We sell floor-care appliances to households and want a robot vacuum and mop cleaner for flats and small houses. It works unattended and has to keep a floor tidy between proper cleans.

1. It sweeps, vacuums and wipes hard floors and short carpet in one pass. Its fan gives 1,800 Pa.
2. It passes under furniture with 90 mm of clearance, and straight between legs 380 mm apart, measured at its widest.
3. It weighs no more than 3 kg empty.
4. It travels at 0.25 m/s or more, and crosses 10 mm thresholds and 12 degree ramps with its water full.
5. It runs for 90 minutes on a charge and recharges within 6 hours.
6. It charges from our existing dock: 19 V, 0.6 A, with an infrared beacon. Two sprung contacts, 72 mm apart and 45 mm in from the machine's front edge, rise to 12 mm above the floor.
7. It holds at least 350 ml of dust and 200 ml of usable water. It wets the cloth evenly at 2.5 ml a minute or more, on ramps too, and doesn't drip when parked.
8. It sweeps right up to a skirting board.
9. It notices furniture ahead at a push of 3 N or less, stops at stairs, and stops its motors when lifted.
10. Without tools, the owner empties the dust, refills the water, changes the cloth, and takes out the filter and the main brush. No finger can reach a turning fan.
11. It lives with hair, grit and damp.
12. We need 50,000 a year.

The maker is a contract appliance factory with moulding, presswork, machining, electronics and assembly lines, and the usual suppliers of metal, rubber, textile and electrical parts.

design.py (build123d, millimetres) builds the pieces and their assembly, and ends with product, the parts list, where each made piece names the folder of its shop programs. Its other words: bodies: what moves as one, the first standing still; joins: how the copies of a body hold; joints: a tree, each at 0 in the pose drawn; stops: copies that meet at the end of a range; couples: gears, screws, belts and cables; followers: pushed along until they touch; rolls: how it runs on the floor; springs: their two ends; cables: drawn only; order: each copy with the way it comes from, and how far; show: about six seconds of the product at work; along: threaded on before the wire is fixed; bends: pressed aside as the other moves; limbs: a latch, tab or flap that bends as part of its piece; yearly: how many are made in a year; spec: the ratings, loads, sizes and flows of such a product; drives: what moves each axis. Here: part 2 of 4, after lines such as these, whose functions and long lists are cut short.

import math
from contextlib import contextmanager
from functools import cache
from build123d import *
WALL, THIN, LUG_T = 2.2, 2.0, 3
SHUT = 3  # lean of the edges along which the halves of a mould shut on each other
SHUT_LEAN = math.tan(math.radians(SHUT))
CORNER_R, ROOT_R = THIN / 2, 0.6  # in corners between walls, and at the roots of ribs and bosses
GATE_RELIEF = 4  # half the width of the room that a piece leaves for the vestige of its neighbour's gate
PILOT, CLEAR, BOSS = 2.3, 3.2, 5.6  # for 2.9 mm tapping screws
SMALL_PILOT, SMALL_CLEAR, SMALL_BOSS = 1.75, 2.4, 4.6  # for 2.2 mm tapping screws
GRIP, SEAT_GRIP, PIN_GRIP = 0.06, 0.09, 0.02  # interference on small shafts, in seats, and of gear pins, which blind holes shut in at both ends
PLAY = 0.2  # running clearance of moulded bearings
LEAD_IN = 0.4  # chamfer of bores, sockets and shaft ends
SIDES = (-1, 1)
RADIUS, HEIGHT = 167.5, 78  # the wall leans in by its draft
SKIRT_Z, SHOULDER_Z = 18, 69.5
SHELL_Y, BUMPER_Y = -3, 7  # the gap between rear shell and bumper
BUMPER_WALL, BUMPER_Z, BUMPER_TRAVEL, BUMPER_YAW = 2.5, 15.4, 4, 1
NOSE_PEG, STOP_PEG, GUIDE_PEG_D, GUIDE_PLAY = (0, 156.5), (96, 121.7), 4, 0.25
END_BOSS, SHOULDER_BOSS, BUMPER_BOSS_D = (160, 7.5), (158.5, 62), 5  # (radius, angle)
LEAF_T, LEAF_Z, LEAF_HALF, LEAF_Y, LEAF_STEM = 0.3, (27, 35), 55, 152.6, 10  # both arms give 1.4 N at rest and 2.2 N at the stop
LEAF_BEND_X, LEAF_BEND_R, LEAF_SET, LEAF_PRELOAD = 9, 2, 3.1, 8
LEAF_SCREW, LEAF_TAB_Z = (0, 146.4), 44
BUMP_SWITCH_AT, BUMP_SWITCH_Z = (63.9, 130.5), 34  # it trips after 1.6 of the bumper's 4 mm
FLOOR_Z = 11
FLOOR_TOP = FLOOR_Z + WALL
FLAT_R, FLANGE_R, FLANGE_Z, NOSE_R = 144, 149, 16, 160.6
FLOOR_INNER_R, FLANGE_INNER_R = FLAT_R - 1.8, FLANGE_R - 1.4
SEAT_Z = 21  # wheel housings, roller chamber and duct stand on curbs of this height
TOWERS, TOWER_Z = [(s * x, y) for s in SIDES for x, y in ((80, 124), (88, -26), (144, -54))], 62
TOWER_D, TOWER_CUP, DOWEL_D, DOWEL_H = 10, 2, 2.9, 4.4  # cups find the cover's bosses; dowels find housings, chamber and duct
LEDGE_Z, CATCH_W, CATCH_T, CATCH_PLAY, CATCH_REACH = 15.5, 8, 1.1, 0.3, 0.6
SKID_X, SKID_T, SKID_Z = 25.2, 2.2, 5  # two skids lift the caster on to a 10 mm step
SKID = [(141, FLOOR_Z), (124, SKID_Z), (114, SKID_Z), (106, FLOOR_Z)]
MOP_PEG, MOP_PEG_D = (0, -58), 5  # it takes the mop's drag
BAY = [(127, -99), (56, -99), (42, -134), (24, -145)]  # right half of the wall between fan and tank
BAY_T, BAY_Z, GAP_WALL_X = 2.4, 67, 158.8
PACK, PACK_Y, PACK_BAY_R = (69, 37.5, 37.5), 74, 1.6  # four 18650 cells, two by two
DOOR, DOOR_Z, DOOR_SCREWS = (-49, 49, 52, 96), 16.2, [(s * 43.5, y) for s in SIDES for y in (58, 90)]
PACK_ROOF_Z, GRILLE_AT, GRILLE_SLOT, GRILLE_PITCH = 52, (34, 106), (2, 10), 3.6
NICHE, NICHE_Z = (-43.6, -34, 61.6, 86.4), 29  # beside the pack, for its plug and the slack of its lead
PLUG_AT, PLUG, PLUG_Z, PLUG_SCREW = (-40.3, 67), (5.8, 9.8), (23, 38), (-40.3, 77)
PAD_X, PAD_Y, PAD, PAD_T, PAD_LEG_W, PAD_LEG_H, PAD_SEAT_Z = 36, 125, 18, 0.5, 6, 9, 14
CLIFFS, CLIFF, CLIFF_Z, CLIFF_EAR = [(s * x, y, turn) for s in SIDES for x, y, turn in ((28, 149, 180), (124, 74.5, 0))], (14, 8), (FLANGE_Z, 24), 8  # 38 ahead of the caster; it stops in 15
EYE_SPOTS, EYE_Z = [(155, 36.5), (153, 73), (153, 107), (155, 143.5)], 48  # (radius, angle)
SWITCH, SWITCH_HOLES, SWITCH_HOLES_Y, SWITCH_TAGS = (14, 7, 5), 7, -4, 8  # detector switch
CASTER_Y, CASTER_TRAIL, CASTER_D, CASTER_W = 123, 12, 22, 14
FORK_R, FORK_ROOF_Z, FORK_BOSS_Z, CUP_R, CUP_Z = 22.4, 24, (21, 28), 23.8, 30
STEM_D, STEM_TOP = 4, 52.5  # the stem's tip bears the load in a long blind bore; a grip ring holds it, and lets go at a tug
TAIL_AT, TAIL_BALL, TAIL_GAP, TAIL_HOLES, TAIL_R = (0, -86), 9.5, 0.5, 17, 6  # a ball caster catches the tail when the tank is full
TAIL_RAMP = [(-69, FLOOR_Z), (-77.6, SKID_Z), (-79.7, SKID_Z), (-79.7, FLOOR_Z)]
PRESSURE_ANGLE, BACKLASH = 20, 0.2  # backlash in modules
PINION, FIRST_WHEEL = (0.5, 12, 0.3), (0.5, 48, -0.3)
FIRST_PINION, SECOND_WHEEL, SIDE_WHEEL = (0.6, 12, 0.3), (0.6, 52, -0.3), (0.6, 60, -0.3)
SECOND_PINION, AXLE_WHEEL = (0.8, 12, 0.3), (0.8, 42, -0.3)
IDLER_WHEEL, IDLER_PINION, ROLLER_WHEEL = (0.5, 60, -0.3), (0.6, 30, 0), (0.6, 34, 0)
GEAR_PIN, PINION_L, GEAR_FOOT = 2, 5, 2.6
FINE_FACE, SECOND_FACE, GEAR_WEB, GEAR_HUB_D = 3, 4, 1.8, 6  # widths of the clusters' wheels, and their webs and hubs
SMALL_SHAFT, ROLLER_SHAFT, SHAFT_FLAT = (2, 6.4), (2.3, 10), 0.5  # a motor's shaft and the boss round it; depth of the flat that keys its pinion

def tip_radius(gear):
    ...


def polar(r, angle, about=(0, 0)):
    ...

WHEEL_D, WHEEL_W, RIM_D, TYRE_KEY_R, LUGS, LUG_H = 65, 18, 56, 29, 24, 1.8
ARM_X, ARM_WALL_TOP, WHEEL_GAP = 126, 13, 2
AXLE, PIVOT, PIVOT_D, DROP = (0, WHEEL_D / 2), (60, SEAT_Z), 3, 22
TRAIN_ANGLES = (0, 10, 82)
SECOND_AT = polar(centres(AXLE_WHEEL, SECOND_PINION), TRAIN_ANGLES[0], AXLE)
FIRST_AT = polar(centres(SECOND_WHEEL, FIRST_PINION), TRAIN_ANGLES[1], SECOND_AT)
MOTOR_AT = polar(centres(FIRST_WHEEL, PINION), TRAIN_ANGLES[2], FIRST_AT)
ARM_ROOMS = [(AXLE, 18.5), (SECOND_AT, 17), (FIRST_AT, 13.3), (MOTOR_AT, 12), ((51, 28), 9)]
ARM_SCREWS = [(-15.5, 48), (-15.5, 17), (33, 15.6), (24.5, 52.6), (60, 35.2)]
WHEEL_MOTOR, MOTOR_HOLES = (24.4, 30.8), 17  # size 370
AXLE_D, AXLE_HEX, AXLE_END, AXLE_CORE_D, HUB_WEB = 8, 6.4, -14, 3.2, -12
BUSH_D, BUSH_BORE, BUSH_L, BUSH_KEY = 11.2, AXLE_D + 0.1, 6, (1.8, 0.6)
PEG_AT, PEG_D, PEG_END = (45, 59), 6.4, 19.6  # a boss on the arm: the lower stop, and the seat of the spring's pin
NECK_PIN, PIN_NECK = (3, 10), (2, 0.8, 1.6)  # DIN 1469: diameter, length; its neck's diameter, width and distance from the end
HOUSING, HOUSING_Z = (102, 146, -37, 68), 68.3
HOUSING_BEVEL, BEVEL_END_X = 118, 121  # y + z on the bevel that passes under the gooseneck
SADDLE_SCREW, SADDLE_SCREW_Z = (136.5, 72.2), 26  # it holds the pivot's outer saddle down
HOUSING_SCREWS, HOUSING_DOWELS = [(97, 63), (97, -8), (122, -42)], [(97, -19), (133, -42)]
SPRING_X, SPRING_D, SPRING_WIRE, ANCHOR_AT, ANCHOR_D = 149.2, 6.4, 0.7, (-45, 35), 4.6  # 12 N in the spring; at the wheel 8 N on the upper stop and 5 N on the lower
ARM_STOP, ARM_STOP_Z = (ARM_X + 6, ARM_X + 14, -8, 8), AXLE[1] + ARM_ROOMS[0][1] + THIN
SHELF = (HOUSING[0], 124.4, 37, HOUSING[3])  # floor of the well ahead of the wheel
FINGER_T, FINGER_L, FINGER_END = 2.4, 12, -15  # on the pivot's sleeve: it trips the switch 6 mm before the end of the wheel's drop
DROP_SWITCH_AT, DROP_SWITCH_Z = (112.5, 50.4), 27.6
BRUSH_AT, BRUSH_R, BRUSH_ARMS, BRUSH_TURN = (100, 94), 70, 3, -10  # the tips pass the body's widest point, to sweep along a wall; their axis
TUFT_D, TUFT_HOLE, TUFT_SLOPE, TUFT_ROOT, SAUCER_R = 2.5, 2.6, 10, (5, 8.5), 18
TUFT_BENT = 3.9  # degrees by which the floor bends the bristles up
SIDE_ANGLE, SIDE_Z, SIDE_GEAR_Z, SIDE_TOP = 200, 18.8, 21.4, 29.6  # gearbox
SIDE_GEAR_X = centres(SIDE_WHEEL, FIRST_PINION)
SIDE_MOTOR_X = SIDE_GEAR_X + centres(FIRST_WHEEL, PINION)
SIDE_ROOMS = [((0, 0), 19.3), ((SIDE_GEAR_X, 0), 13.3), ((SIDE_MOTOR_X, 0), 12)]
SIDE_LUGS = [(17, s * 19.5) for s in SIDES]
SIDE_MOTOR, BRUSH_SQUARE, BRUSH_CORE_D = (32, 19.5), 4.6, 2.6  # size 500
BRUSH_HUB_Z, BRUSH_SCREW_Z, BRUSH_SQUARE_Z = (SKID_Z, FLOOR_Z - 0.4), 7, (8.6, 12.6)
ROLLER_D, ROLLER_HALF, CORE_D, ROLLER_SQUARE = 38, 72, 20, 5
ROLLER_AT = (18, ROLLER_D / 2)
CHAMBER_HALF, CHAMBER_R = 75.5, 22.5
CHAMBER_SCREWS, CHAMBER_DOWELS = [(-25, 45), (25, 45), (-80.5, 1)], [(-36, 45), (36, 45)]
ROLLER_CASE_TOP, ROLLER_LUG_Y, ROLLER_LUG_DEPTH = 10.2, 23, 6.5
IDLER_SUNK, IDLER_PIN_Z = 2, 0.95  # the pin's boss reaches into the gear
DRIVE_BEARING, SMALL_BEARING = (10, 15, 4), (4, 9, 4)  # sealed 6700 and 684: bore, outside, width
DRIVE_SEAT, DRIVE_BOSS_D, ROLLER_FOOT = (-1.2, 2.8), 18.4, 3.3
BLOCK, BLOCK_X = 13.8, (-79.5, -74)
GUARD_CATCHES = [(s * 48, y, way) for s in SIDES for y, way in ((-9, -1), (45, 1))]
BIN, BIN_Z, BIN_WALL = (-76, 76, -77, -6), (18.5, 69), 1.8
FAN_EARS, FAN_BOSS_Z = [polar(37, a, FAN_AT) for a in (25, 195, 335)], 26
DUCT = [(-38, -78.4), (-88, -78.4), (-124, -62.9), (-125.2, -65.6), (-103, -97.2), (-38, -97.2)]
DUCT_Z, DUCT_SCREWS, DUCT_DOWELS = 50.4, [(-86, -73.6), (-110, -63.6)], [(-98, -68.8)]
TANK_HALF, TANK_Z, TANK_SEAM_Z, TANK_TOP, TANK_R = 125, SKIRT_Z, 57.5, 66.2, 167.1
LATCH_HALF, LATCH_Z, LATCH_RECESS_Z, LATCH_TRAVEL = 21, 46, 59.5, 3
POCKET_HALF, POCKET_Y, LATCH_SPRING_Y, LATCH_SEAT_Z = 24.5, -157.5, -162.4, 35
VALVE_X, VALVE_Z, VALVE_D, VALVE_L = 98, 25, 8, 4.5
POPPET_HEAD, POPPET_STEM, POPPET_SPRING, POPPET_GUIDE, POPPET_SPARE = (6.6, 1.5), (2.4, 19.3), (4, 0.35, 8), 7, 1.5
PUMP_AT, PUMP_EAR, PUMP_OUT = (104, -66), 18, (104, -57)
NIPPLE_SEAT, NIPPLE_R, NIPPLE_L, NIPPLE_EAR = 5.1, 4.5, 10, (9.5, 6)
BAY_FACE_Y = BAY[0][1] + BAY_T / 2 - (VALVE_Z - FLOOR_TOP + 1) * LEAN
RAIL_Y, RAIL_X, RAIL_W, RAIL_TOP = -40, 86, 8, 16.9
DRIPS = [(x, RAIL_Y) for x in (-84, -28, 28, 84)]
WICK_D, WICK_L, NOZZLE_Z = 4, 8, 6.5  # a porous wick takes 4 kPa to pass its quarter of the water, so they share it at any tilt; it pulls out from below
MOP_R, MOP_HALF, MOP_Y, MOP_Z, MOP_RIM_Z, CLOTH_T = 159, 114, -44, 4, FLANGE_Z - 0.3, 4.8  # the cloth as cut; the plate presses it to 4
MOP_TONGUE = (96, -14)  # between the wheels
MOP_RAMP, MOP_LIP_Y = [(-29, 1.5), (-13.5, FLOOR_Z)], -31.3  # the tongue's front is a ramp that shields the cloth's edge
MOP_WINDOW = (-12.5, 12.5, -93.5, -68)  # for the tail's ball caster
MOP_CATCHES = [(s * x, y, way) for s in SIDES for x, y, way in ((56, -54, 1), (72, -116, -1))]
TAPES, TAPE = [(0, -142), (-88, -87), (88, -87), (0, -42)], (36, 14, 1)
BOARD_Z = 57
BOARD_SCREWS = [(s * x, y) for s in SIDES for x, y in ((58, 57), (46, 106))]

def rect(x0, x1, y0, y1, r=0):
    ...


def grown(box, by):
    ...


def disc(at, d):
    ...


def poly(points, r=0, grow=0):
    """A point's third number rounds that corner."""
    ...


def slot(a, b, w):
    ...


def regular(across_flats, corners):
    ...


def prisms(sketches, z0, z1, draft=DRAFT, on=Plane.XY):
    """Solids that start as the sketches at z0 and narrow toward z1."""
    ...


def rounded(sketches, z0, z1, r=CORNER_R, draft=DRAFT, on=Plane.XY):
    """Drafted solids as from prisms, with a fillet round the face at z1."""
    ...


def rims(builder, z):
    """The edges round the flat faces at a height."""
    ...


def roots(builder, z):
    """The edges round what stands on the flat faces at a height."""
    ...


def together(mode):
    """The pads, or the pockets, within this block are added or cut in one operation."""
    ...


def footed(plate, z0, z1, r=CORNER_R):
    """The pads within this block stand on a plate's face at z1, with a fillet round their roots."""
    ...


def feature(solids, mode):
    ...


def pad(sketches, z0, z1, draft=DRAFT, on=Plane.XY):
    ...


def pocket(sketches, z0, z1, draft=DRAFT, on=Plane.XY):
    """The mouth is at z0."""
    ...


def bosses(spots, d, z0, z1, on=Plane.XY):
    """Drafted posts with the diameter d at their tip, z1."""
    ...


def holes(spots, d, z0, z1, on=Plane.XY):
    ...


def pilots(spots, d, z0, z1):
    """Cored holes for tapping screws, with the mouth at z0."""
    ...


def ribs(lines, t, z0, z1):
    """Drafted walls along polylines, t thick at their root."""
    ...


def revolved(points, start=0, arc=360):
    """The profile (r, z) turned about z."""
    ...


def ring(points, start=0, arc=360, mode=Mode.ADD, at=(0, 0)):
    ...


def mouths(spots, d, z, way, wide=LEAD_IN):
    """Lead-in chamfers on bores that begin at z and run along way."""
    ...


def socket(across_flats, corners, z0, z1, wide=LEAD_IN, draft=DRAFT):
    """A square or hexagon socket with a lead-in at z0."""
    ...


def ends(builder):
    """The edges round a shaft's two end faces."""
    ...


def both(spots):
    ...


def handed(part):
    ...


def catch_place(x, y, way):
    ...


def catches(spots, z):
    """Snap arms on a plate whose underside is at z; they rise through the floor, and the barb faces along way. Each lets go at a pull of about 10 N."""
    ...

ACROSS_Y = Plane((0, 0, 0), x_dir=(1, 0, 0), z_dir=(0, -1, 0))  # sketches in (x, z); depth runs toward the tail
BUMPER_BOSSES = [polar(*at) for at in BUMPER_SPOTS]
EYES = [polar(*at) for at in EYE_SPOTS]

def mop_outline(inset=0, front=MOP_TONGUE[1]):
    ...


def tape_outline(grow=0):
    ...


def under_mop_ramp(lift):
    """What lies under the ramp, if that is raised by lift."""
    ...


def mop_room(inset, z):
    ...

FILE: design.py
def make_mop_plate():
    top = MOP_Z + THIN
    with BuildPart() as plate:
        pad(mop_outline(), MOP_RIM_Z, MOP_Z, 3)
        pad(rect(1 - MOP_TONGUE[0], MOP_TONGUE[0] - 1, MOP_LIP_Y, MOP_LIP_Y + 8), MOP_Z, MOP_RAMP[0][1], 3)
        add([under_mop_ramp(0), mop_room(1.8, top)], mode=Mode.SUBTRACT)
        ribs([[(x, -48), (x, -math.sqrt((MOP_R - 2) ** 2 - x * x))] for x in (-90, -35, 35, 90)] + [[(1.6 - MOP_HALF, y), (MOP_HALF - 1.6, y)] for y in (-74, -100)], 1.3, top, FLOOR_Z + 1)
        pad(rect(*grown(MOP_WINDOW, 1.3), 4.3), top, FLOOR_Z + 1)
        ring([(0, FLOOR_Z), (FLAT_R + 0.4, FLOOR_Z), (FLANGE_R + 1.4, FLANGE_Z + 1), (0, FLANGE_Z + 1)], mode=Mode.SUBTRACT)
        bosses([MOP_PEG], MOP_PEG_D + 3.4, top, FLOOR_Z - 2)
        pocket(disc(MOP_PEG, MOP_PEG_D + 0.5), FLOOR_Z - 2, MOP_Z)
        pocket(rect(*MOP_WINDOW, 3), FLOOR_Z, MOP_Z)
        holes(DRIPS, 9, MOP_Z, top)
        pocket([Pos(*at) * tape_outline(0.3) for at in TAPES], MOP_Z, MOP_Z + TAPE[2], 0)
        catches(MOP_CATCHES, MOP_Z)
    return plate.part


def make_mop_cloth():
    with BuildPart() as cloth:
        pad(mop_outline(0.7, MOP_LIP_Y), 0, CLOTH_T, 0)
        pocket(rect(*MOP_WINDOW, 3), 0, CLOTH_T, 0)
        holes([MOP_PEG], MOP_PEG_D + 3, 0, CLOTH_T)  # clear of the peg's tip, where the chassis's sprue is cut
    return cloth.part


# ================================================================ Chassis and what it carries
def side_gearbox(side):
    return Pos(side * BRUSH_AT[0], BRUSH_AT[1]) * Rot(0, 0, SIDE_ANGLE if side > 0 else 180 - SIDE_ANGLE)


def spot(place, x=0, y=0):
    return tuple((place * Pos(x, y)).position)[:2]


def housing_box(side):
    x0, x1 = sorted((side * HOUSING[0], side * HOUSING[1]))
    return x0, x1, *HOUSING[2:]


CHAMBER = (-CHAMBER_HALF, CHAMBER_HALF, ROLLER_AT[0] - CHAMBER_R, ROLLER_AT[0] + CHAMBER_R)
PACK_BAY = grown((-PACK[0] / 2, PACK[0] / 2, PACK_Y - PACK[1] / 2, PACK_Y + PACK[1] / 2), 0.5)
SIDE_SCREWS = [spot(side_gearbox(s), *at) for s in SIDES for at in SIDE_LUGS]
SIDE_LUG_Z = SIDE_TOP - WALL
CLIFF_PLACES = [Pos(x, y) * Rot(0, 0, turn) for x, y, turn in CLIFFS]
CLIFF_SCREWS = [spot(place, 0, CLIFF_EAR) for place in CLIFF_PLACES]
SWITCH_SCREWS, DROP_SWITCH_SCREWS = ([(s * x + t * SWITCH_HOLES / 2, y + SWITCH_HOLES_Y) for s in SIDES for t in SIDES] for x, y in (BUMP_SWITCH_AT, DROP_SWITCH_AT))
TAIL_SCREWS = both([(TAIL_HOLES / 2, TAIL_AT[1])])
DOWELS = both(HOUSING_DOWELS) + CHAMBER_DOWELS + DUCT_DOWELS
NIPPLE_SCREW = (VALVE_X + NIPPLE_EAR[0], BAY_FACE_Y + NIPPLE_EAR[1])
PLUG_EAR_Z = PLUG_Z[1] - THIN
ROLLER_LUGS = [(CHAMBER_HALF + ROLLER_LUG_DEPTH, ROLLER_AT[0] + s * ROLLER_LUG_Y) for s in SIDES]
PUMP_SCREWS = [(PUMP_AT[0] + s * PUMP_EAR, PUMP_AT[1]) for s in SIDES]
ANCHORS = both([(SPRING_X, ANCHOR_AT[0])])
ANCHOR_TOP = ANCHOR_AT[1] + SPRING_D / 2 + 1.2
ALL_CATCHES = GUARD_CATCHES + MOP_CATCHES
CATCH_SLOT = (-CATCH_W / 2 - 0.4, CATCH_W / 2 + 0.4, -2.3, CATCH_PLAY)
DISH_UNDER = [(0, FLOOR_Z), (FLAT_R, FLOOR_Z), (FLANGE_R, FLANGE_Z, WALL), (RADIUS, FLANGE_Z)]


def duct_room():
    """Inside of the exhaust duct, open toward the vent."""
    (bend_x, bend_y), (tip_x, tip_y), (end_x, end_y) = DUCT[1], DUCT[2], DUCT[4]
    return poly([*DUCT[:2], (tip_x + 0.2 * (tip_x - bend_x), tip_y + 0.2 * (tip_y - bend_y)), (end_x - 4, end_y), DUCT[-1]], grow=-1.8)


def well(side):
    return rect(*grown(housing_box(side), -THIN), 4)


def shelf(side, grow=0):
    x0, x1, y0, y1 = grown(SHELF, grow)
    return rect(side * x0, side * x1, y0, y1)


def plug_outline(grow=0):
    (x, y), (a, b) = PLUG_AT, PLUG
    return rect(*grown((x - a / 2, x + a / 2, y - b / 2, y + b / 2), grow))


def cliff_outline(grow):
    return rect(*grown((-CLIFF[0] / 2, CLIFF[0] / 2, -CLIFF[1] / 2, CLIFF[1] / 2), grow))


def rail_outline(wide):
    return slot((-RAIL_X, RAIL_Y), (RAIL_X, RAIL_Y), wide)


def rail_room(grow):
    """Round the water rail and the vestige of its gate."""
    return rail_outline(RAIL_W + 2 * grow) + rect(*grown((-GATE_RELIEF, GATE_RELIEF, RAIL_Y - RAIL_W / 2 - 1, RAIL_Y), grow))


def bumper_notches():
    """Only the stops touch: ahead of the stop pegs, behind the shoulder bosses, and inside the end bosses when it has turned."""
    (end_x, end_y), (x, y), (peg_x, peg_y) = *BUMPER_BOSSES[:2], STOP_PEG
    r, peg_r = BUMPER_BOSS_D / 2 + 0.03, GUIDE_PEG_D / 2
    inside = end_x - r - (NOSE_PEG[1] - end_y) * math.radians(BUMPER_YAW) - 0.04
    right = [rect(inside, RADIUS, end_y - 8.4, end_y + 5, 1), rect(x - r - 0.8, x + r + 0.8, y - r - BUMPER_TRAVEL, y + 12, 1),
             rect(peg_x - peg_r - 1, peg_x + peg_r + 1, peg_y - peg_r - BUMPER_TRAVEL - 0.8, peg_y + peg_r, 1)]
    return right + [notch.mirror(Plane.YZ) for notch in right]


def chassis_hollows():
    """What is cored out from below: battery bay, caster cup and bore, screw towers, and the slots for catches and the bumper's nose peg."""
    half = GUIDE_PEG_D / 2 + GUIDE_PLAY
    return [
        *rounded(rect(*grown(DOOR, 0.3), 3), FLOOR_Z, DOOR_Z, ROOT_R),
        *prisms(rect(-GATE_RELIEF, GATE_RELIEF, DOOR[2] - 0.8, DOOR[2] + 1), FLOOR_Z, DOOR_Z),  # clear of the door's gate
        *rounded(rect(*PACK_BAY, PACK_BAY_R), DOOR_Z, PACK_ROOF_Z),
        *prisms(rect(*NICHE), DOOR_Z, NICHE_Z),
        *rounded(disc((0, CASTER_Y), 2 * CUP_R), FLOOR_Z, CUP_Z),
        *prisms(disc((0, CASTER_Y), STEM_D + PLAY), CUP_Z, STEM_TOP, 0),
        *prisms(rect(-half, half, NOSE_PEG[1] - BUMPER_TRAVEL - half - 0.3, NOSE_PEG[1] + half + 0.3), FLANGE_Z - 1, SKIRT_Z + 1, 0),
        *prisms([disc(at, SMALL_PILOT + 0.08) for at in TAIL_SCREWS], FLOOR_Z, FLOOR_Z + 5.5),
        *prisms([disc(at, 7.4) for at in TOWERS], FLOOR_Z, TOWER_Z - WALL),
        *prisms([catch_place(*at) * rect(*CATCH_SLOT) for at in ALL_CATCHES], FLOOR_Z, LEDGE_Z),
    ]


def bay_wall():
    with BuildSketch(mode=Mode.PRIVATE) as s:
        with BuildLine():
            FilletPolyline(*BAY, *[(-x, y) for x, y in reversed(BAY)], radius=BAY_T)
            offset(amount=BAY_T / 2)
        make_face()
    return s.sketch


def chassis_flange(root):
    """The raised rim, with the walls and posts that stand on it."""
    (end_x, end_y), outer_towers = BAY[0], [at for at in TOWERS if math.hypot(*at) > FLAT_R]
    with BuildSketch(mode=Mode.PRIVATE) as outline:
        Circle(NOSE_R)
        add(rect(-200, 200, SHELL_Y, -200))
        Circle(RADIUS, mode=Mode.INTERSECT)
        Circle(FLANGE_INNER_R, mode=Mode.SUBTRACT)
    with BuildPart(mode=Mode.PRIVATE) as flange:
        with footed(disc((0, 0), 2 * RADIUS + 10), FLANGE_Z, SKIRT_Z, ROOT_R):
            ribs([[(s * end_x, end_y), (s * (end_x - 30), end_y)] for s in SIDES], BAY_T, root, BAY_Z)
            ribs([[(s * GAP_WALL_X, SHELL_Y - 6), (s * GAP_WALL_X, BUMPER_Y + 2)] for s in SIDES], BAY_T, FLANGE_Z + 1, BAY_Z)  # behind the bumper's gaps
            ribs([[(x, y), (x, y + 10)] for x, y in ANCHORS], THIN, FLANGE_Z + 1, ANCHOR_AT[1] - SPRING_D / 2 - 1)  # they brace the springs' posts
            bosses(ANCHORS, ANCHOR_D, root, ANCHOR_TOP)
            bosses(outer_towers, TOWER_D, root, TOWER_Z + TOWER_CUP)
            bosses(EYES, SMALL_BOSS, root, EYE_Z)
            bosses(both([SADDLE_SCREW]), BOSS, root, SADDLE_SCREW_Z)
        add(prisms(outline.sketch, FLANGE_Z, HEIGHT, 0), mode=Mode.INTERSECT)
    return flange.part


def make_chassis():
    root = FLOOR_TOP - 1
    cup_top, door_top = CUP_Z + WALL, DOOR_Z + THIN
    floor, door_frame = disc((0, 0), 2 * RADIUS), rect(*grown(DOOR, 2.3), 5)
    seat_screws = both(HOUSING_SCREWS) + CHAMBER_SCREWS + ROLLER_LUGS + DUCT_SCREWS + PUMP_SCREWS + [NIPPLE_SCREW]
    with BuildPart() as chassis:
        # Curbs, bays and walls
        with footed(floor, FLOOR_Z, FLOOR_TOP):
            pad([rect(*housing_box(s), 6) for s in SIDES] + [rect(*CHAMBER)], root, SEAT_Z)
            pad(door_frame, root, door_top)
            feature(rounded(disc((0, CASTER_Y), 2 * (CUP_R + WALL)), root, cup_top, CORNER_R + WALL), Mode.ADD)
            pad(bay_wall(), root, BAY_Z)
            ribs([[(s * (BIN[1] + 1.6), y0), (s * (BIN[1] + 1.6), y1)] for s in SIDES for y0, y1 in ((-13, -31.5), (-48.5, -70))], 2.2, root, 60)
            ribs([[(x, BIN[2] - 1.6), (x + 12, BIN[2] - 1.6)] for x in (52,)], 2.2, root, 60)
        # Towers and bosses
        with footed(floor, FLOOR_Z, FLOOR_TOP, ROOT_R):
            pad(poly(DUCT), root, SEAT_Z)
            bosses(TOWERS, TOWER_D, root, TOWER_Z + TOWER_CUP)
            bosses(seat_screws + DOWELS, BOSS, root, SEAT_Z)
            bosses(TAIL_SCREWS, SMALL_BOSS, root, FLOOR_Z + 7)
            for spots, z in ((SIDE_SCREWS, SIDE_LUG_Z), (CLIFF_SCREWS, CLIFF_Z[1]), (BOARD_SCREWS, BOARD_Z)):
                bosses(spots, BOSS, root, z)
            bosses(FAN_EARS, BOSS + 0.8, root, FAN_BOSS_Z)
            bosses(SWITCH_SCREWS, SMALL_BOSS, root, BUMP_SWITCH_Z)
        with footed(rect(*grown(DOOR, 1.8), 4.5), DOOR_Z, door_top):
            feature(rounded(rect(*grown(PACK_BAY, WALL), PACK_BAY_R + WALL), root, PACK_ROOF_Z + WALL, CORNER_R + WALL), Mode.ADD)
        with footed(disc((0, CASTER_Y), CUP_R), CUP_Z, cup_top):
            bosses([(0, CASTER_Y)], 8.4, cup_top, STEM_TOP + THIN)
        ring([(FLOOR_INNER_R, FLOOR_Z), (FLANGE_R + 1, FLOOR_Z), (FLANGE_R + 1, SKIRT_Z), (FLANGE_INNER_R, SKIRT_Z), (FLOOR_INNER_R, FLOOR_TOP)])
        add(chassis_flange(root))
        # Ribs, seats and frames
        with together(Mode.ADD):
            pad([rect(s * a, s * b, PIVOT[0] - 3, PIVOT[0] + 3) for s in SIDES for a, b in ((HOUSING[0] - 4, HOUSING[0] + 1), (HOUSING[1] - 1, HOUSING[1] + 2.4))], root, SEAT_Z)  # end stops of the pivot pins
            pad(rect(*grown(NICHE, THIN), 1), root, NICHE_Z + WALL)
            pad(slot(PLUG_SCREW, (PACK_BAY[0] - 1, PLUG_SCREW[1]), SMALL_BOSS), NICHE_Z, PLUG_EAR_Z)
            pad([catch_place(*at) * rect(*grown(CATCH_SLOT, 1.5)) for at in ALL_CATCHES], root, LEDGE_Z)
            ribs([[(x, y0), (x, y1)] for x in (-68, -30, 30, 68) for y0, y1 in ((-14, -32.5), (-47.5, -72))], 1.4, root, BIN_Z[0])
            ribs([[(s * x, -100), (s * x, -math.sqrt(FLANGE_R**2 - x * x))] for s in SIDES for x in (58, 88)], 1.4, root, TANK_Z)
            pad([place * cliff_outline(1.9) for place in CLIFF_PLACES], root, SKIRT_Z, 0)
            pad(rect(-LEAF_STEM / 2, LEAF_STEM / 2, LEAF_Y - 2.2, LEAF_Y) + rect(-2, 2, LEAF_SCREW[1], LEAF_Y - 1), root, LEAF_TAB_Z - 2.5)
            pad(rail_room(1.4) - rail_room(0.1), root, FLOOR_TOP + 1.5, 0)  # it locates the water rail for welding
            for spots, z in (([LEAF_SCREW], LEAF_TAB_Z), (DOOR_SCREWS, DOOR_Z + 10)):
                bosses(spots, BOSS, root, z)
            pad([rect(s * PAD_X - 5, s * PAD_X + 5, PAD_Y - PAD / 2 - 2.4, PAD_Y + PAD / 2 + 2.4) for s in SIDES], root, PAD_SEAT_Z, 0)
        ring(DISH_UNDER + [(RADIUS + 5, FLANGE_Z), (RADIUS + 5, 0), (0, 0)], mode=Mode.SUBTRACT)
        with BuildPart():
            with footed(floor, FLOOR_TOP, FLOOR_Z, ROOT_R):
                pad([rect(s * SKID_X - SKID_T / 2, s * SKID_X + SKID_T / 2, 100, 150) for s in SIDES], FLOOR_Z, 0)
            add(prisms(poly(SKID), -50, 50, 0, Plane.YZ), mode=Mode.INTERSECT)
        add(chassis_hollows(), mode=Mode.SUBTRACT)
        # Wheel wells and roller slot
        pocket([well(s) - shelf(s) for s in SIDES] + [rect(*grown(CHAMBER, -THIN), CORNER_R),
               rect(BLOCK_X[0] - 7, -70, ROLLER_AT[0] - BLOCK / 2 - 0.3, ROLLER_AT[0] + BLOCK / 2 + 0.3),
               rect(70, CHAMBER_HALF + ROLLER_CASE_TOP + 8.4, ROLLER_AT[0] - 14, ROLLER_AT[0] + 14)], SEAT_Z, FLOOR_Z)
        add(rounded([well(s) & shelf(s, 2) for s in SIDES] + [duct_room()], SEAT_Z, FLOOR_TOP), mode=Mode.SUBTRACT)
        bosses(DROP_SWITCH_SCREWS, SMALL_BOSS, root, DROP_SWITCH_Z)
        bosses([MOP_PEG], MOP_PEG_D, FLOOR_Z, SKID_Z)
        add(prisms(rect(-SKID_T / 2, SKID_T / 2, -90, -60), FLOOR_Z, 0)[0] & prisms(poly(TAIL_RAMP), -5, 5, 0, Plane.YZ)[0])
        with footed(rail_outline(WICK_D + 10), root, FLOOR_Z):
            pad([disc(at, WICK_D + 6) for at in DRIPS], FLOOR_Z, NOZZLE_Z, 22)
        r, tip = DOWEL_D / 2, SEAT_Z + DOWEL_H
        add([Pos(*at) * revolved([(0, SEAT_Z), (r, SEAT_Z), (r, tip - 2), (r - 0.8, tip), (0, tip)]) for at in DOWELS])
        # Hollows and openings
        with together(Mode.SUBTRACT):
            pocket(plug_outline(0.15), NICHE_Z + WALL, NICHE_Z, 0)
            pocket([place * cliff_outline(0.3) for place in CLIFF_PLACES], FLOOR_Z, SKIRT_Z + 1, 0)
            pocket(bumper_notches(), FLANGE_Z - 1, SKIRT_Z, 0)
            pocket([disc(at, BOSS + 2.4) for at in TOWERS], TOWER_Z + TOWER_CUP, TOWER_Z, 25)
            pocket([rect(s * PAD_X - PAD_LEG_W / 2 - 0.15, s * PAD_X + PAD_LEG_W / 2 + 0.15, PAD_Y + t * (PAD / 2 - PAD_T / 2) - 0.5, PAD_Y + t * (PAD / 2 - PAD_T / 2) + 0.5) for s in SIDES for t in SIDES], FLOOR_Z, PAD_SEAT_Z, 0)
            holes(both([BRUSH_AT]), 12.6, FLOOR_Z, FLANGE_Z)
            pocket([slot(*[(GRILLE_AT[0] + (k - 1.5) * GRILLE_PITCH, GRILLE_AT[1] + s * GRILLE_SLOT[1] / 2) for s in SIDES], GRILLE_SLOT[0]) for k in range(4)], FLOOR_Z, FLOOR_TOP, 0)  # under the buzzer
            mouths([(0, CASTER_Y)], STEM_D + PLAY, CUP_Z, 1)
            holes(DRIPS, WICK_D - SEAT_GRIP, NOZZLE_Z, MOP_Z + WICK_L)
            holes(DRIPS, 2.4, FLOOR_Z, FLOOR_TOP)
            holes([(VALVE_X, VALVE_Z)], NIPPLE_SEAT, 95, 103, ACROSS_Y)
            for s in SIDES:
                holes([PIVOT], PIVOT_D + 0.05, s * (HOUSING[0] - 1), s * (HOUSING[1] + 1), Plane.YZ)
        # Screw holes
        with together(Mode.SUBTRACT):
            holes(TOWERS, CLEAR, TOWER_Z - WALL, TOWER_Z)
            pilots(DOOR_SCREWS, PILOT, DOOR_Z, DOOR_Z + 8.5)
            for spots, z, depth in ((seat_screws, SEAT_Z, 8.2), (SIDE_SCREWS, SIDE_LUG_Z, 10), (CLIFF_SCREWS, CLIFF_Z[1], 7.9),
                                    (FAN_EARS, FAN_BOSS_Z, 10), ([LEAF_SCREW], LEAF_TAB_Z, 7), (BOARD_SCREWS, BOARD_Z, 10), (both([SADDLE_SCREW]), SADDLE_SCREW_Z, 8)):
                pilots(spots, PILOT, z, z - depth)
            pilots(ANCHORS, SMALL_PILOT, ANCHOR_TOP, ANCHOR_TOP - 9)
            for spots, z, depth in ((EYES, EYE_Z, 8.5), (SWITCH_SCREWS, BUMP_SWITCH_Z, 9), (DROP_SWITCH_SCREWS, DROP_SWITCH_Z, 9), ([PLUG_SCREW], PLUG_EAR_Z, 5.5)):
                pilots(spots, SMALL_PILOT, z, z - depth)
    return chassis.part


def make_battery_door():
    with BuildPart() as door:
        pad(rect(*DOOR, 3), DOOR_Z, FLOOR_Z)
        chamfer(rims(door, DOOR_Z), LEAD_IN)
        pocket(rect(*grown(DOOR, -1.6), 1.4), DOOR_Z, FLOOR_Z + THIN)
        bosses(DOOR_SCREWS, 9.4, FLOOR_Z + 1, DOOR_Z)
        pocket([disc(at, 6.2) for at in DOOR_SCREWS], FLOOR_Z, DOOR_Z - THIN)
        holes(DOOR_SCREWS, CLEAR, FLOOR_Z, DOOR_Z)
    return door.part


def make_battery():
    with BuildPart() as pack:
        pad(rect(-PACK[1] / 2, PACK[1] / 2, 0, PACK[2], 9.2), -PACK[0] / 2, PACK[0] / 2, 0, Plane.YZ)
        chamfer(pack.faces().filter_by(Axis.X).edges(), 0.8)
    return pack.part


def make_battery_connector():
    with BuildPart() as connector:
        pad(plug_outline(), PLUG_Z[0] + 4, PLUG_Z[1], 0)
        pad(plug_outline(-0.8), *PLUG_Z, 0)
        pad(slot((PLUG_AT[0], PLUG_AT[1] + 3), PLUG_SCREW, 5), PLUG_EAR_Z, PLUG_Z[1], 0)
        holes([PLUG_SCREW], SMALL_CLEAR, PLUG_EAR_Z, PLUG_Z[1])
    return connector.part


def make_battery_pad():
    with BuildPart() as foam:
        pad(rect(-18, 28, -9, 9, 2), 0, 2, 0)
    return foam.part


PAD_HIGH = PAD_SEAT_Z - FLOOR_Z + 2 * PAD_T + 0.05
PAD_TAB = PAD_LEG_H - (PAD_HIGH - 2 * PAD_T) - math.pi / 2 * 1.5 * PAD_T


def contact_pad(high, gap):
    """A flat face with a strap that would close at the height high; gap is what is missing of it."""
    with BuildPart() as contact:
        pad(rect(-PAD / 2, PAD / 2, 0, high, 2 * PAD_T), -PAD_LEG_W / 2, PAD_LEG_W / 2, 0, Plane.YZ)
        pocket([rect(PAD_T - PAD / 2, PAD / 2 - PAD_T, PAD_T, high - PAD_T, PAD_T), gap], -PAD, PAD, 0, Plane.YZ)
        pad(rect(-PAD / 2, PAD / 2, 1.5 - PAD / 2, PAD / 2 - 1.5, 1), 0, PAD_T, 0)
    return contact.part


def charging_pad_blank():
    return contact_pad(2 * PAD_LEG_H, rect(-PAD, PAD, PAD_LEG_H, 3 * PAD_LEG_H))


def make_charging_pad():
    """Its two legs pass through the floor and are folded over."""
    tip = PAD / 2 - 2 * PAD_T - PAD_TAB
    return contact_pad(PAD_HIGH, rect(-tip, tip, 2 * PAD_T, 2 * PAD_HIGH))


def leaf_line(side):
    """Back of a leaf's arm: where its set begins, where it ends, and the tip."""
    start = (side * LEAF_BEND_X, 0)
    a, r = math.radians(LEAF_SET), LEAF_BEND_R + LEAF_T
    end = (start[0] + side * r * math.sin(a), r * (1 - math.cos(a)))
    reach = LEAF_HALF - LEAF_BEND_X
    return start, end, (end[0] + side * reach * math.cos(a), end[1] + reach * math.sin(a))


def make_leaf_spring():
    """Its back lies on y = 0; the arms are set forward, and the stem folds back into a screw tab."""
    tab_y = LEAF_SCREW[1] - LEAF_Y
    back = [leaf_line(-1)[2], leaf_line(-1)[0], leaf_line(1)[0], leaf_line(1)[2]]
    with BuildPart() as leaf:
        pad(poly(back + [(x, y + LEAF_T) for x, y in reversed(back)]), *LEAF_Z, 0)
        with BuildSketch(Plane.YZ):
            add(rect(-30, LEAF_T, 0, LEAF_TAB_Z + LEAF_T, LEAF_BEND_R + LEAF_T))
            add(rect(-30, 0, 0, LEAF_TAB_Z, LEAF_BEND_R), mode=Mode.SUBTRACT)
            add(rect(tab_y - 4, 1, LEAF_Z[1] - 1, LEAF_TAB_Z + 1), mode=Mode.INTERSECT)
        extrude(amount=LEAF_STEM / 2, both=True)
        holes([(0, tab_y)], CLEAR, LEAF_TAB_Z - 1, LEAF_TAB_Z + 1)
    return leaf.part


# ---- Caster
FORK_FOOT_Z, FORK_CHEEK = FLOOR_Z + 2, CASTER_W / 2 + 0.4


def fork_notch():
    """In the skirt, behind the roller."""
    return prisms(rect(-FORK_CHEEK - 0.2, FORK_CHEEK + 0.2, -FORK_R - 2, -CASTER_TRAIL - 5), FORK_FOOT_Z, CASTER_D - 1, SHUT)


def make_caster_fork():
    roof, cheek, (low, high) = FORK_ROOF_Z + THIN, FORK_CHEEK, FORK_BOSS_Z
    axle = (-CASTER_TRAIL, CASTER_D / 2)
    with BuildPart() as fork:
        pad(disc((0, 0), 2 * FORK_R), FORK_FOOT_Z, roof)
        fillet(fork.edges().sort_by(Axis.Z)[-1], 2.5)
        pocket(disc((0, 0), 2 * FORK_R - 3.2), FORK_FOOT_Z, FORK_ROOF_Z)
        add(fork_notch(), mode=Mode.SUBTRACT)
        pad([rect(s * cheek, s * (cheek + 2.6), axle[0] - 4.5, axle[0] + 6) for s in SIDES], FORK_ROOF_Z, axle[1] - 3.6)
        ribs([[(s * (cheek + 1.3), y) for y in (3.4 - FORK_R, FORK_R - 3.4)] for s in SIDES], 1.5, FORK_ROOF_Z, FLOOR_Z + 4)
        bosses([(0, 0)], 8, roof, high)
        bosses([(0, 0)], 8, FORK_ROOF_Z, low)
        holes([(0, 0)], STEM_D - SEAT_GRIP, low, high)
        mouths([(0, 0)], STEM_D - SEAT_GRIP, high, -1)
        holes([axle], GEAR_PIN - GRIP, -11, 11, Plane.YZ)
    return fork.part


def make_caster_roller():
    r, half, bore = CASTER_D / 2, CASTER_W / 2, (GEAR_PIN + PLAY) / 2
    with BuildPart() as roller:
        with BuildSketch(Plane.XZ):
            with BuildLine():
                ThreePointArc((r - 2, -half), (r, 0), (r - 2, half))
                Polyline((r - 2, half), (r - 3.4, half), (r - 3.6, 1), (2.8, 1), (2.7, half + 0.1), (bore, half + 0.1), (bore, -half - 0.1), (2.7, -half - 0.1),
                         (2.8, -1), (r - 3.6, -1), (r - 3.4, -half), (r - 2, -half))
            make_face()
        revolve(axis=Axis.Z)
    return roller.part


STEM_FOOT, STEM_L, STEM_COLLAR = FORK_BOSS_Z[0] - FORK_BOSS_Z[1], STEM_TOP - FORK_BOSS_Z[1], (6.6, 1.2)  # from the collar's underside
STEM_GROOVE, GRIP_RING = (3.3, 12, 1.8), (3.5, STEM_D + PLAY + 0.04, 1)  # diameter, start, width; bore, outside as the bore squeezes it, width


def stem_profile():
    """As headed."""
    r, (collar, high) = STEM_D / 2, STEM_COLLAR
    return [(0, STEM_FOOT), (r - 0.3, STEM_FOOT), (r, STEM_FOOT + 0.3), (r, 0), (collar / 2, 0), (collar / 2, high), (r, high), (r, STEM_L - 1), (r - 1, STEM_L), (0, STEM_L)]


def make_caster_stem():
    d, start, width = STEM_GROOVE
    with BuildPart() as stem:
        ring(stem_profile())
        pocket(disc((0, 0), 2 * STEM_D) - disc((0, 0), d), start, start + width, 0)
    return stem.part


# ---- Gears
def teeth(gear):
    """An involute spur gear's outline, with a tooth on +x."""
    module, count, shift = gear
    angle = math.radians(PRESSURE_ANGLE)
    pitch = module * count / 2
    base, tip, root = pitch * math.cos(angle), tip_radius(gear), pitch - module * (1.25 - shift)
    foot = max(base, root)
    involute = lambda a: math.tan(a) - a
    half = lambda r: math.degrees((math.pi / 2 + 2 * shift * math.tan(angle) - BACKLASH / 2) / count + involute(angle) - involute(math.acos(min(base / r, 1))))
    edges = []
    for k in range(count):
        mid = 360 * k / count
        rise, fall = ([polar(r, mid + s * half(r)) for r in (foot, (foot + tip) / 2, tip)] for s in SIDES)
        edges += [Edge.make_three_point_arc(*rise), Edge.make_line(rise[2], fall[2]), Edge.make_three_point_arc(*reversed(fall))]
        gap = [fall[0], polar(root, mid + half(foot)), polar(root, mid + 360 / count - half(foot)), polar(foot, mid + 360 / count - half(foot))]
        edges += [Edge.make_line(a, b) for a, b in zip(gap, gap[1:]) if math.dist(a, b) > 1e-6]
    return Face(Wire(edges))


def dished(gear, hub_d, z0, z1, r=0):
    """Cores a wheel out to a web with three spokes; the mouth is at z0."""
    with BuildSketch(mode=Mode.PRIVATE) as s:
        Circle(tip_radius(gear) - 2.25 * gear[0] - 1.8)
        Circle(hub_d / 2, mode=Mode.SUBTRACT)
        with PolarLocations(15, 3):
            Rectangle(30, 1.2, mode=Mode.SUBTRACT)
        if r:
            fillet(s.vertices(), 1.5 * r)
    feature(rounded(s.sketch, z0, z1, r, 0) if r else prisms(s.sketch, z0, z1, 0), Mode.SUBTRACT)

def motor_pinion(d):
    with BuildPart() as pinion:
        pad(teeth(PINION), 0, PINION_L, 0)
        pocket(disc((0, 0), d - GRIP) & rect(-d, d / 2 - SHAFT_FLAT, -d, d), 0, PINION_L, 0)
        pocket(disc((0, 0), d - GRIP + 0.6) & rect(-d, d / 2 - SHAFT_FLAT + 0.3, -d, d), 0, 0.4, 45)  # lead-in
    return pinion.part


def make_pinion():
    return motor_pinion(SMALL_SHAFT[0])


def make_roller_pinion():
    return motor_pinion(ROLLER_SHAFT[0])


def cluster(wheel, wheel_w, pinion, length):
    """A wheel from z = 0 with its pinion above it, running on a pin."""
    with BuildPart() as gear:
        pad(teeth(wheel), 0, wheel_w, 0)
        pad(teeth(pinion), wheel_w, length, 0)
        dished(wheel, GEAR_HUB_D, 0, wheel_w - GEAR_WEB)
        if tip_radius(pinion) > 8:
            dished(pinion, 5.4, length, wheel_w)
        holes([(0, 0)], GEAR_PIN + PLAY, 0, length)
        mouths([(0, 0)], GEAR_PIN + PLAY, 0, 1, 0.3)
        mouths([(0, 0)], GEAR_PIN + PLAY, length, -1, 0.3)
    return gear.part


def make_first_gear():
    return cluster(FIRST_WHEEL, FINE_FACE, FIRST_PINION, 8)


def make_second_gear():
    return cluster(SECOND_WHEEL, SECOND_FACE, SECOND_PINION, 9.6)


def make_idler_gear():
    with BuildPart() as gear:
        add(cluster(IDLER_WHEEL, FINE_FACE, IDLER_PINION, 7))
        holes([(0, 0)], 6, 7, 7 - IDLER_SUNK)
    return gear.part


def make_axle_gear():
    with BuildPart() as gear:
        pad(teeth(AXLE_WHEEL), GEAR_FOOT, 7.6, 0)
        dished(AXLE_WHEEL, AXLE_D + 1, 7.6, 4.8, CORNER_R)
        with together(Mode.ADD):
            pad(disc((0, 0), AXLE_D + 2), GEAR_FOOT, 2.2, 0)
            pad(disc((0, 0), AXLE_D), 2.2, -5.6)
            pad(regular(AXLE_HEX, 6), -5.6, AXLE_END)
            pad(disc((0, 0), AXLE_D), 7.6, 10.8)
            pad(disc((0, 0), 6), 10.8, ARM_WALL_TOP + THIN)
        chamfer(ends(gear), LEAD_IN)
        pocket(disc((0, 0), AXLE_CORE_D), ARM_WALL_TOP + THIN, -3)
        pilots([(0, 0)], PILOT, AXLE_END, -4.8)
    return gear.part


def make_brush_gear():
    top = SIDE_TOP + WALL
    with BuildPart() as gear:
        pad(teeth(SIDE_WHEEL), SIDE_GEAR_Z, 25, 0)
        dished(SIDE_WHEEL, 8, 25, 23.2)
        with together(Mode.ADD):
            pad(disc((0, 0), 9), SIDE_GEAR_Z, 21, 0)
            pad(disc((0, 0), 7.2), 21, BRUSH_SQUARE_Z[1])
            pad(regular(BRUSH_SQUARE, 4), *reversed(BRUSH_SQUARE_Z))
            pad(disc((0, 0), 7), 25, SIDE_TOP - 0.2)
            pad(disc((0, 0), 5.2), SIDE_TOP - 0.2, top, 0)
        chamfer(ends(gear), 0.3)
        pocket(disc((0, 0), BRUSH_CORE_D), top, 19)
        pilots([(0, 0)], SMALL_PILOT, BRUSH_SQUARE_Z[0], 17.2)
    return gear.part


def make_roller_gear():
    """It runs in a ball bearing on each side; its shoulders touch only their inner rings."""
    face = ROLLER_FOOT + 3
    with BuildPart() as gear:
        pad(teeth(ROLLER_WHEEL), ROLLER_FOOT, face, 0)
        dished(ROLLER_WHEEL, 7, face, face - 1.4)
        with together(Mode.ADD):
            pad(disc((0, 0), DRIVE_BEARING[0] + 1.2), ROLLER_FOOT, DRIVE_SEAT[1], 0)
            pad(disc((0, 0), DRIVE_BEARING[0] + SEAT_GRIP), DRIVE_SEAT[1], -THIN, 0)
            pad(disc((0, 0), SMALL_BEARING[0] + 1.4), face, ROLLER_CASE_TOP)
            pad(disc((0, 0), SMALL_BEARING[0] + SEAT_GRIP), ROLLER_CASE_TOP, ROLLER_CASE_TOP + SMALL_BEARING[2], 0)
        chamfer(ends(gear), 0.3)
        socket(ROLLER_SQUARE + 0.3, 4, -THIN, 3, 0.3, 0)
    return gear.part


# ---- Gear cases: a tray of round rooms, and a flat cover
def tray(rooms, ears, ear_d, z0, z1, corner=CORNER_R):
    pad([disc(at, 2 * (r + THIN)) for at, r in rooms] + [disc(at, ear_d) for at in ears], z1, z0)
    add(rounded([disc(at, 2 * r) for at, r in rooms], z1, z0 + THIN, corner), mode=Mode.SUBTRACT)


def tray_cover(rooms, ears, ear_d, z0, z1):
    pad([disc(at, 2 * (r + THIN)) for at, r in rooms] + [disc(at, ear_d) for at in ears], z0, z1, 0)


def motor_screws(at, apart, angle):
    return [polar(s * apart / 2, angle, at) for s in SIDES]


def motor_seat(at, apart, angle, z0, z1, shaft=SMALL_SHAFT):
    holes([at], shaft[1] + 0.1, z0, z1)
    holes(motor_screws(at, apart, angle), 2.7, z0, z1)


WHEEL_MOTOR_TURN = TRAIN_ANGLES[2] - 90
NECK_PIN_Z = SPRING_X - ARM_X + PIN_NECK[2] - NECK_PIN[1]
ARM_PIN_Z, ARM_PIN_L, PIVOT_SPAN = -0.1, 16, (HOUSING[0] + THIN + 0.4 - ARM_X, HOUSING[1] - THIN - 0.4 - ARM_X)


def bush_outline(d, play=0):
    """Two keys keep the bush from turning; the axle gear's collar keeps it in its seat."""
    wide, high = BUSH_KEY[0] / 2 + play, BUSH_D / 2 + BUSH_KEY[1] + play
    return disc((0, 0), d) + rect(-high, high, -wide, wide, 0.3)


@cache
def make_right_arm_case():
    with BuildPart() as case:
        tray(ARM_ROOMS, ARM_SCREWS, 5.2, 0, ARM_WALL_TOP)
        pad(disc(AXLE, BUSH_D + 4), 0, THIN - BUSH_L - 1)
        fillet(roots(case, 0), CORNER_R)
        with together(Mode.ADD):
            pad(disc(PIVOT, 7), ARM_WALL_TOP, PIVOT_SPAN[0])
            pad(rect(PIVOT[0] - FINGER_T / 2, PIVOT[0] + FINGER_T / 2, PIVOT[1], PIVOT[1] + FINGER_L), 0, FINGER_END)
            pad(rect(PIVOT[0] + 0.2, PIVOT[0] + FINGER_T / 2 + 0.4, PIVOT[1] + FINGER_L - 3, PIVOT[1] + FINGER_L + 2), ARM_WALL_TOP, 0)  # it fills the nook behind the finger's tip
            bosses([FIRST_AT, SECOND_AT], 4.6, 0, -0.9)
            bosses([FIRST_AT], 4.6, THIN, 4.2)
            bosses([SECOND_AT], 4.6, THIN, 2.4)
        with together(Mode.SUBTRACT):
            holes([FIRST_AT, SECOND_AT], GEAR_PIN - PIN_GRIP, 5, ARM_PIN_Z)
            mouths([FIRST_AT], GEAR_PIN, 4.2, -1, 0.3)
            mouths([SECOND_AT], GEAR_PIN, 2.4, -1, 0.3)
            mouths([PIVOT], PIVOT_D + PLAY, PIVOT_SPAN[0], 1)
            pocket(Pos(*AXLE) * bush_outline(BUSH_D - SEAT_GRIP, 0.05), THIN, THIN - BUSH_L, 0)
            holes([AXLE], AXLE_D + 1, THIN - BUSH_L, THIN - BUSH_L - 1)
            holes([PIVOT], PIVOT_D + PLAY, PIVOT_SPAN[0], PIVOT_SPAN[0] + 8)
            pocket(disc(PIVOT, PIVOT_D + 0.7), ARM_WALL_TOP, PIVOT_SPAN[0] + 8)
            pilots(ARM_SCREWS, SMALL_PILOT, ARM_WALL_TOP, 1.5)
            motor_seat(MOTOR_AT, MOTOR_HOLES, WHEEL_MOTOR_TURN, 0, THIN)
    return case.part


@cache
def make_right_arm_cover():
    z0, z1 = ARM_WALL_TOP, ARM_WALL_TOP + THIN
    with BuildPart() as cover:
        tray_cover(ARM_ROOMS, ARM_SCREWS, 5.2, z0, z1)
        pad(disc(PIVOT, 7), z0, PIVOT_SPAN[1])
        bosses([PEG_AT], PEG_D, z1, PEG_END)
        bosses([FIRST_AT, SECOND_AT], 4.6, z1, z1 + 1.8)
        bosses([FIRST_AT, SECOND_AT], 4.6, z0, z0 - 0.5)
        bosses([AXLE], 9, z0, 11)
        bosses([MOTOR_AT], 3, z0, 8.6)  # keeps the pinion on its shaft
        holes([FIRST_AT, SECOND_AT], GEAR_PIN + 0.05, z0 - 1, ARM_PIN_Z + ARM_PIN_L + 0.1)
        holes([AXLE], 6 + PLAY, 11, z1)
        holes([PIVOT], PIVOT_D + PLAY, z0, PIVOT_SPAN[1])
        mouths([FIRST_AT, SECOND_AT], GEAR_PIN + 0.05, z0 - 0.5, 1)
        mouths([AXLE], 6 + PLAY, 11, 1)
        holes([PEG_AT], NECK_PIN[0] - GRIP, PEG_END, NECK_PIN_Z)
        holes(ARM_SCREWS, SMALL_CLEAR, z0, z1)
    return cover.part


def make_left_arm_case():
    return handed(make_right_arm_case())


def make_left_arm_cover():
    return handed(make_right_arm_cover())


def make_axle_bush():
    r = BUSH_D / 2
    with BuildPart() as bush:
        ring([(0, 0), (r - 0.5, 0), (r - 0.2, 0.3), (r - 0.2, BUSH_L - 0.3), (r - 0.5, BUSH_L), (0, BUSH_L)])
        pad(bush_outline(BUSH_D), 0.3, BUSH_L - 0.3, 0)
        holes([(0, 0)], BUSH_BORE, 0, BUSH_L)
    return bush.part


def tyre_keys():
    keys = [Rot(0, 0, a) * rect(RIM_D / 2 - 0.5, TYRE_KEY_R, -2.5, 2.5) for a in range(0, 360, 30)]
    return prisms(keys, -WHEEL_W / 2 - 2, -WHEEL_W / 2 + 2, 0)


def make_wheel_hub():
    """z = 0 is the face next to the arm; the axle's hexagon ends on the web."""
    r, half, web = RIM_D / 2, WHEEL_W / 2, HUB_WEB
    with BuildPart() as hub:
        ring([(r, 0), (r - 1.8, 0), (r - 2, web, CORNER_R), (9.9, web, CORNER_R), (9.7, -0.6), (8.3, -0.6), (8.1, web, CORNER_R), (5.4, web, CORNER_R), (5.3, -3.6), (0, -3.6), (0, web - THIN),
              (r - 2, web - THIN, CORNER_R), (r - 1.9, -WHEEL_W), (r, -WHEEL_W), (r + 0.12, -half)])
        ribs([[polar(9.6, a), polar(r - 1.6, a)] for a in range(0, 360, 60)], 1.4, web, -3)
        ribs([[polar(5.5, a), polar(r - 1.6, a)] for a in range(0, 360, 60)], 1.4, web - THIN, 1 - WHEEL_W)
        add(tyre_keys())
        socket(AXLE_HEX + 0.1, 6, -3.6, web)
        holes([(0, 0)], CLEAR, web, web - THIN)
    return hub.part


def make_tyre():
    """Moulded over the hub and the keys on its rim; two staggered rows of lugs."""
    r, half = RIM_D / 2, WHEEL_W / 2
    with BuildSketch() as tread:
        Circle(WHEEL_D / 2)
        with PolarLocations(WHEEL_D / 2, LUGS, 180 / LUGS):
            Rectangle(2 * LUG_H, 3, mode=Mode.SUBTRACT)
    with BuildPart() as tyre:
        pad(tread.sketch, -half, 0, 0)
        pad(Rot(0, 0, 180 / LUGS) * tread.sketch, -half, -WHEEL_W, 0)
        ring([(0, 0), (r, 0), (r + 0.12, -half), (r, -WHEEL_W), (0, -WHEEL_W)], mode=Mode.SUBTRACT)
        add(tyre_keys(), mode=Mode.SUBTRACT)
    return tyre.part


def swung(at, angle=DROP):
    """Where a place on the arm goes as the wheel drops."""
    dy, dz = at[0] - PIVOT[0], at[1] - PIVOT[1]
    return polar(math.hypot(dy, dz), math.degrees(math.atan2(dz, dy)) + angle, PIVOT)


def housing_bevel(inset):
    line = HOUSING_BEVEL - 1.4 * inset
    wedge = prisms(poly([(line - 75, 75), (75, line - 75), (75, 75)]), 90, 160, 0, Plane.YZ)[0]
    return wedge & prisms(rect(80, BEVEL_END_X + inset, 0, 90), 76, 30)[0]


def housing_block(inset):
    """The wheel housing's outside, or its room, with the corners behind the wheel and ahead of the motor cut off."""
    with BuildPart(mode=Mode.PRIVATE) as block:
        pad(rect(*grown(HOUSING, -inset), 6 - inset), SEAT_Z, HOUSING_Z - inset)
        pocket(poly([(-45, 40 - 1.4 * inset), (-10, 75 - 1.4 * inset), (-45, 75)]), 90, 160, 0, Plane.YZ)
        add(housing_bevel(inset), mode=Mode.SUBTRACT)
        fillet(block.edges().filter_by(lambda edge: edge.bounding_box().min.Z > SEAT_Z + 1), CORNER_R + THIN - inset)
    return block.part


def housing_notches():
    """For the motor, for the spring's peg, which is the lower stop, and for the pivot."""
    x0, x1 = HOUSING[:2]
    motor_r, peg_y, peg_z = WHEEL_MOTOR[0] / 2, *swung(PEG_AT)
    notches = [
        *prisms(rect(x0 - 3, x0 + 6, swung(MOTOR_AT)[0] - motor_r - 1.8, MOTOR_AT[0] + motor_r + 2.4), SEAT_Z, MOTOR_AT[1] + motor_r + 0.7, SHUT),
        *prisms(rect(x1 - 6, x1 + 3, peg_y - PEG_D / 2 - 0.07 - (peg_z - SEAT_Z) * SHUT_LEAN, PEG_AT[0] + 6.2), SEAT_Z, PEG_AT[1] + 4.2, SHUT),
    ]
    return [(notch - housing_bevel(THIN)).solid() for notch in notches] + prisms(disc(PIVOT, PIVOT_D + 0.05), x0 - 1, x1 + 1, 0, Plane.YZ)


def saddle_tab():
    x, y = SADDLE_SCREW
    return rect(x - 5, x + 5, HOUSING[3] - 1, y + 3.5, 1)


@cache
def make_right_wheel_housing():
    with BuildPart() as housing:
        add(housing_block(0))
        add(housing_block(THIN), mode=Mode.SUBTRACT)
        pad([slot((x, y), (x + 3, y) if x < HOUSING[0] else (x, y + 3), 7) for x, y in HOUSING_SCREWS + HOUSING_DOWELS], SEAT_Z, SEAT_Z + WALL, 0)
        holes(HOUSING_SCREWS + HOUSING_DOWELS, CLEAR, SEAT_Z, SEAT_Z + WALL)
        pad(saddle_tab(), SADDLE_SCREW_Z, SADDLE_SCREW_Z + LUG_T)
        holes([SADDLE_SCREW], CLEAR, SADDLE_SCREW_Z, SADDLE_SCREW_Z + LUG_T)
        # A cored post is the arm's upper stop
        with footed(rect(*grown(ARM_STOP, 2.2)), HOUSING_Z - 1, HOUSING_Z - THIN):
            pad(rect(*grown(ARM_STOP, 1), THIN), HOUSING_Z - 1, ARM_STOP_Z)
        add(rounded(rect(*grown(ARM_STOP, -1), 1.2), HOUSING_Z, ARM_STOP_Z + THIN), mode=Mode.SUBTRACT)
        add(housing_notches(), mode=Mode.SUBTRACT)
    return housing.part


def make_left_wheel_housing():
    return handed(make_right_wheel_housing())


def coil(d, wire, length):
    with BuildPart() as spring:
        ring([(d / 2 - wire, 0), (d / 2, 0), (d / 2, length), (d / 2 - wire, length)])
    return spring.part


SPRING_SLOPE = math.degrees(math.atan2(PEG_AT[1] - ANCHOR_AT[1], PEG_AT[0] - ANCHOR_AT[0]))
SPRING_ENDS = [polar(-ANCHOR_D / 2, SPRING_SLOPE, ANCHOR_AT), polar(PIN_NECK[0] / 2, SPRING_SLOPE, PEG_AT)]  # the hooks bear on the far sides of post and pin
WHEEL_SPRING_L = math.dist(*SPRING_ENDS)
LATCH_SPRING = (3.6, 0.4, LATCH_Z + LATCH_TRAVEL - LATCH_SEAT_Z)


def make_wheel_spring():
    return coil(SPRING_D, SPRING_WIRE, WHEEL_SPRING_L)


def make_latch_spring():
    return coil(*LATCH_SPRING)


def make_poppet_spring():
    return coil(*POPPET_SPRING)


# ---- Side brushes
def make_brush_case():
    with BuildPart() as case:
        tray(SIDE_ROOMS, [], 0, SIDE_Z, SIDE_TOP)
        pad([slot((x, y), (x, y * 0.8), 6.4) for x, y in SIDE_LUGS], SIDE_TOP, SIDE_LUG_Z, 0)
        pocket([disc(at, 2 * r) for at, r in SIDE_ROOMS], SIDE_TOP, SIDE_LUG_Z)
        bosses([(0, 0)], 12, SIDE_Z, FLOOR_Z)
        fillet(roots(case, SIDE_Z), CORNER_R)
        bosses([(SIDE_GEAR_X, 0)], 5, SIDE_Z, SIDE_Z - 1.4)
        bosses([(SIDE_GEAR_X, 0)], 4.6, SIDE_Z + THIN, 21.1)
        bosses([(SIDE_MOTOR_X, 0)], 3, SIDE_Z + THIN, 23.7)  # keeps the pinion on its shaft
        pocket(disc((0, 0), 7.2 + PLAY), SIDE_Z + THIN, FLOOR_Z)
        pocket(disc((0, 0), 9.6), FLOOR_Z, BRUSH_SQUARE_Z[1] + 0.4, 0)  # a skirt round the hub's boss keeps hair out
        mouths([(0, 0)], 7.2 + PLAY, SIDE_Z + THIN, -1, 0.3)
        mouths([(SIDE_GEAR_X, 0)], GEAR_PIN, 21.1, -1, 0.3)
        holes([(SIDE_GEAR_X, 0)], GEAR_PIN - PIN_GRIP, 22, SIDE_Z - 0.2)
        holes(SIDE_LUGS, CLEAR, SIDE_LUG_Z, SIDE_TOP)
    return case.part


def make_brush_cover():
    top = SIDE_TOP + WALL
    with BuildPart() as cover:
        tray_cover(SIDE_ROOMS, [], 0, SIDE_TOP, top)
        pad([slot((x, y), (x, y * 0.8), 6.4) for x, y in SIDE_LUGS], SIDE_TOP, top, 0)
        bosses([(SIDE_GEAR_X, 0)], 4.6, SIDE_TOP, SIDE_TOP - 0.25)
        holes([(SIDE_GEAR_X, 0)], GEAR_PIN + 0.05, SIDE_TOP - 1, SIDE_TOP + 1.1)
        holes([(0, 0)], 5.2 + PLAY, SIDE_TOP, top)
        mouths([(0, 0)], 5.2 + PLAY, SIDE_TOP, 1, 0.3)
        mouths([(SIDE_GEAR_X, 0)], GEAR_PIN + 0.05, SIDE_TOP - 0.25, 1, 0.3)
        holes(SIDE_LUGS, CLEAR, SIDE_TOP, top)
        motor_seat((SIDE_MOTOR_X, 0), MOTOR_HOLES, 90, SIDE_TOP, top)
    return cover.part


def tuft_place(k):
    """A tuft's root; its z runs outward and down."""
    return Rot(0, 0, 360 * k / BRUSH_ARMS) * Pos(TUFT_ROOT[0], 0, TUFT_ROOT[1]) * Rot(0, 90 + TUFT_SLOPE, 0)


def brush_hub_blank():
    """A saucer that rides up a step, with the screw's head sunk in it"""
    (z0, z1), (floor, top), flat, rim = BRUSH_HUB_Z, BRUSH_SQUARE_Z, 7, 0.9
    with BuildPart() as hollow:
        ring([(4.4, z1), (4.5, z0 + 1.8), (flat - 0.4, z0 + 1.8), (SAUCER_R - 2.2, z1)])
        pocket([Rot(0, 0, 360 * k / BRUSH_ARMS) * rect(0, SAUCER_R, -2.5, 2.5) for k in range(BRUSH_ARMS)], z0, z1 + 1)
    with BuildPart() as hub:
        ring([(0, z0), (flat, z0), (SAUCER_R, z1 - rim), (SAUCER_R, z1), (4.4, z1), (4.35, top), (0, top)])
        add(hollow.part, mode=Mode.SUBTRACT)
        socket(BRUSH_SQUARE + 0.1, 4, top, floor, 0.3)
        holes([(0, 0)], 5, z0, BRUSH_SCREW_Z)
        holes([(0, 0)], SMALL_CLEAR, z0, floor)
    return hub.part


def make_brush_hub():
    with BuildPart() as hub:
        add(brush_hub_blank())
        for k in range(BRUSH_ARMS):
            holes([(0, 0)], TUFT_HOLE, 0, SAUCER_R, Plane(tuft_place(k)))
    return hub.part


def make_tuft():
    length, bound = (BRUSH_R - TUFT_ROOT[0]) / math.cos(math.radians(TUFT_SLOPE - TUFT_BENT)), 13
    with BuildPart() as tuft:
        pad(disc((0, 0), TUFT_D), 0, bound + 3, 0)
        strands = [poly([(k * 0.3 - 0.3, bound), (k * 0.3 + 0.3, bound), (k * 2 + 0.8, length), (k * 2 - 0.8, length)]) for k in range(-2, 3)]
        pad(strands, -0.6, 0.6, 0, Plane(Pos(0, 0, bound) * Rot(0, -TUFT_BENT, 0) * Pos(0, 0, -bound) * Plane.YZ.location))
    return tuft.part
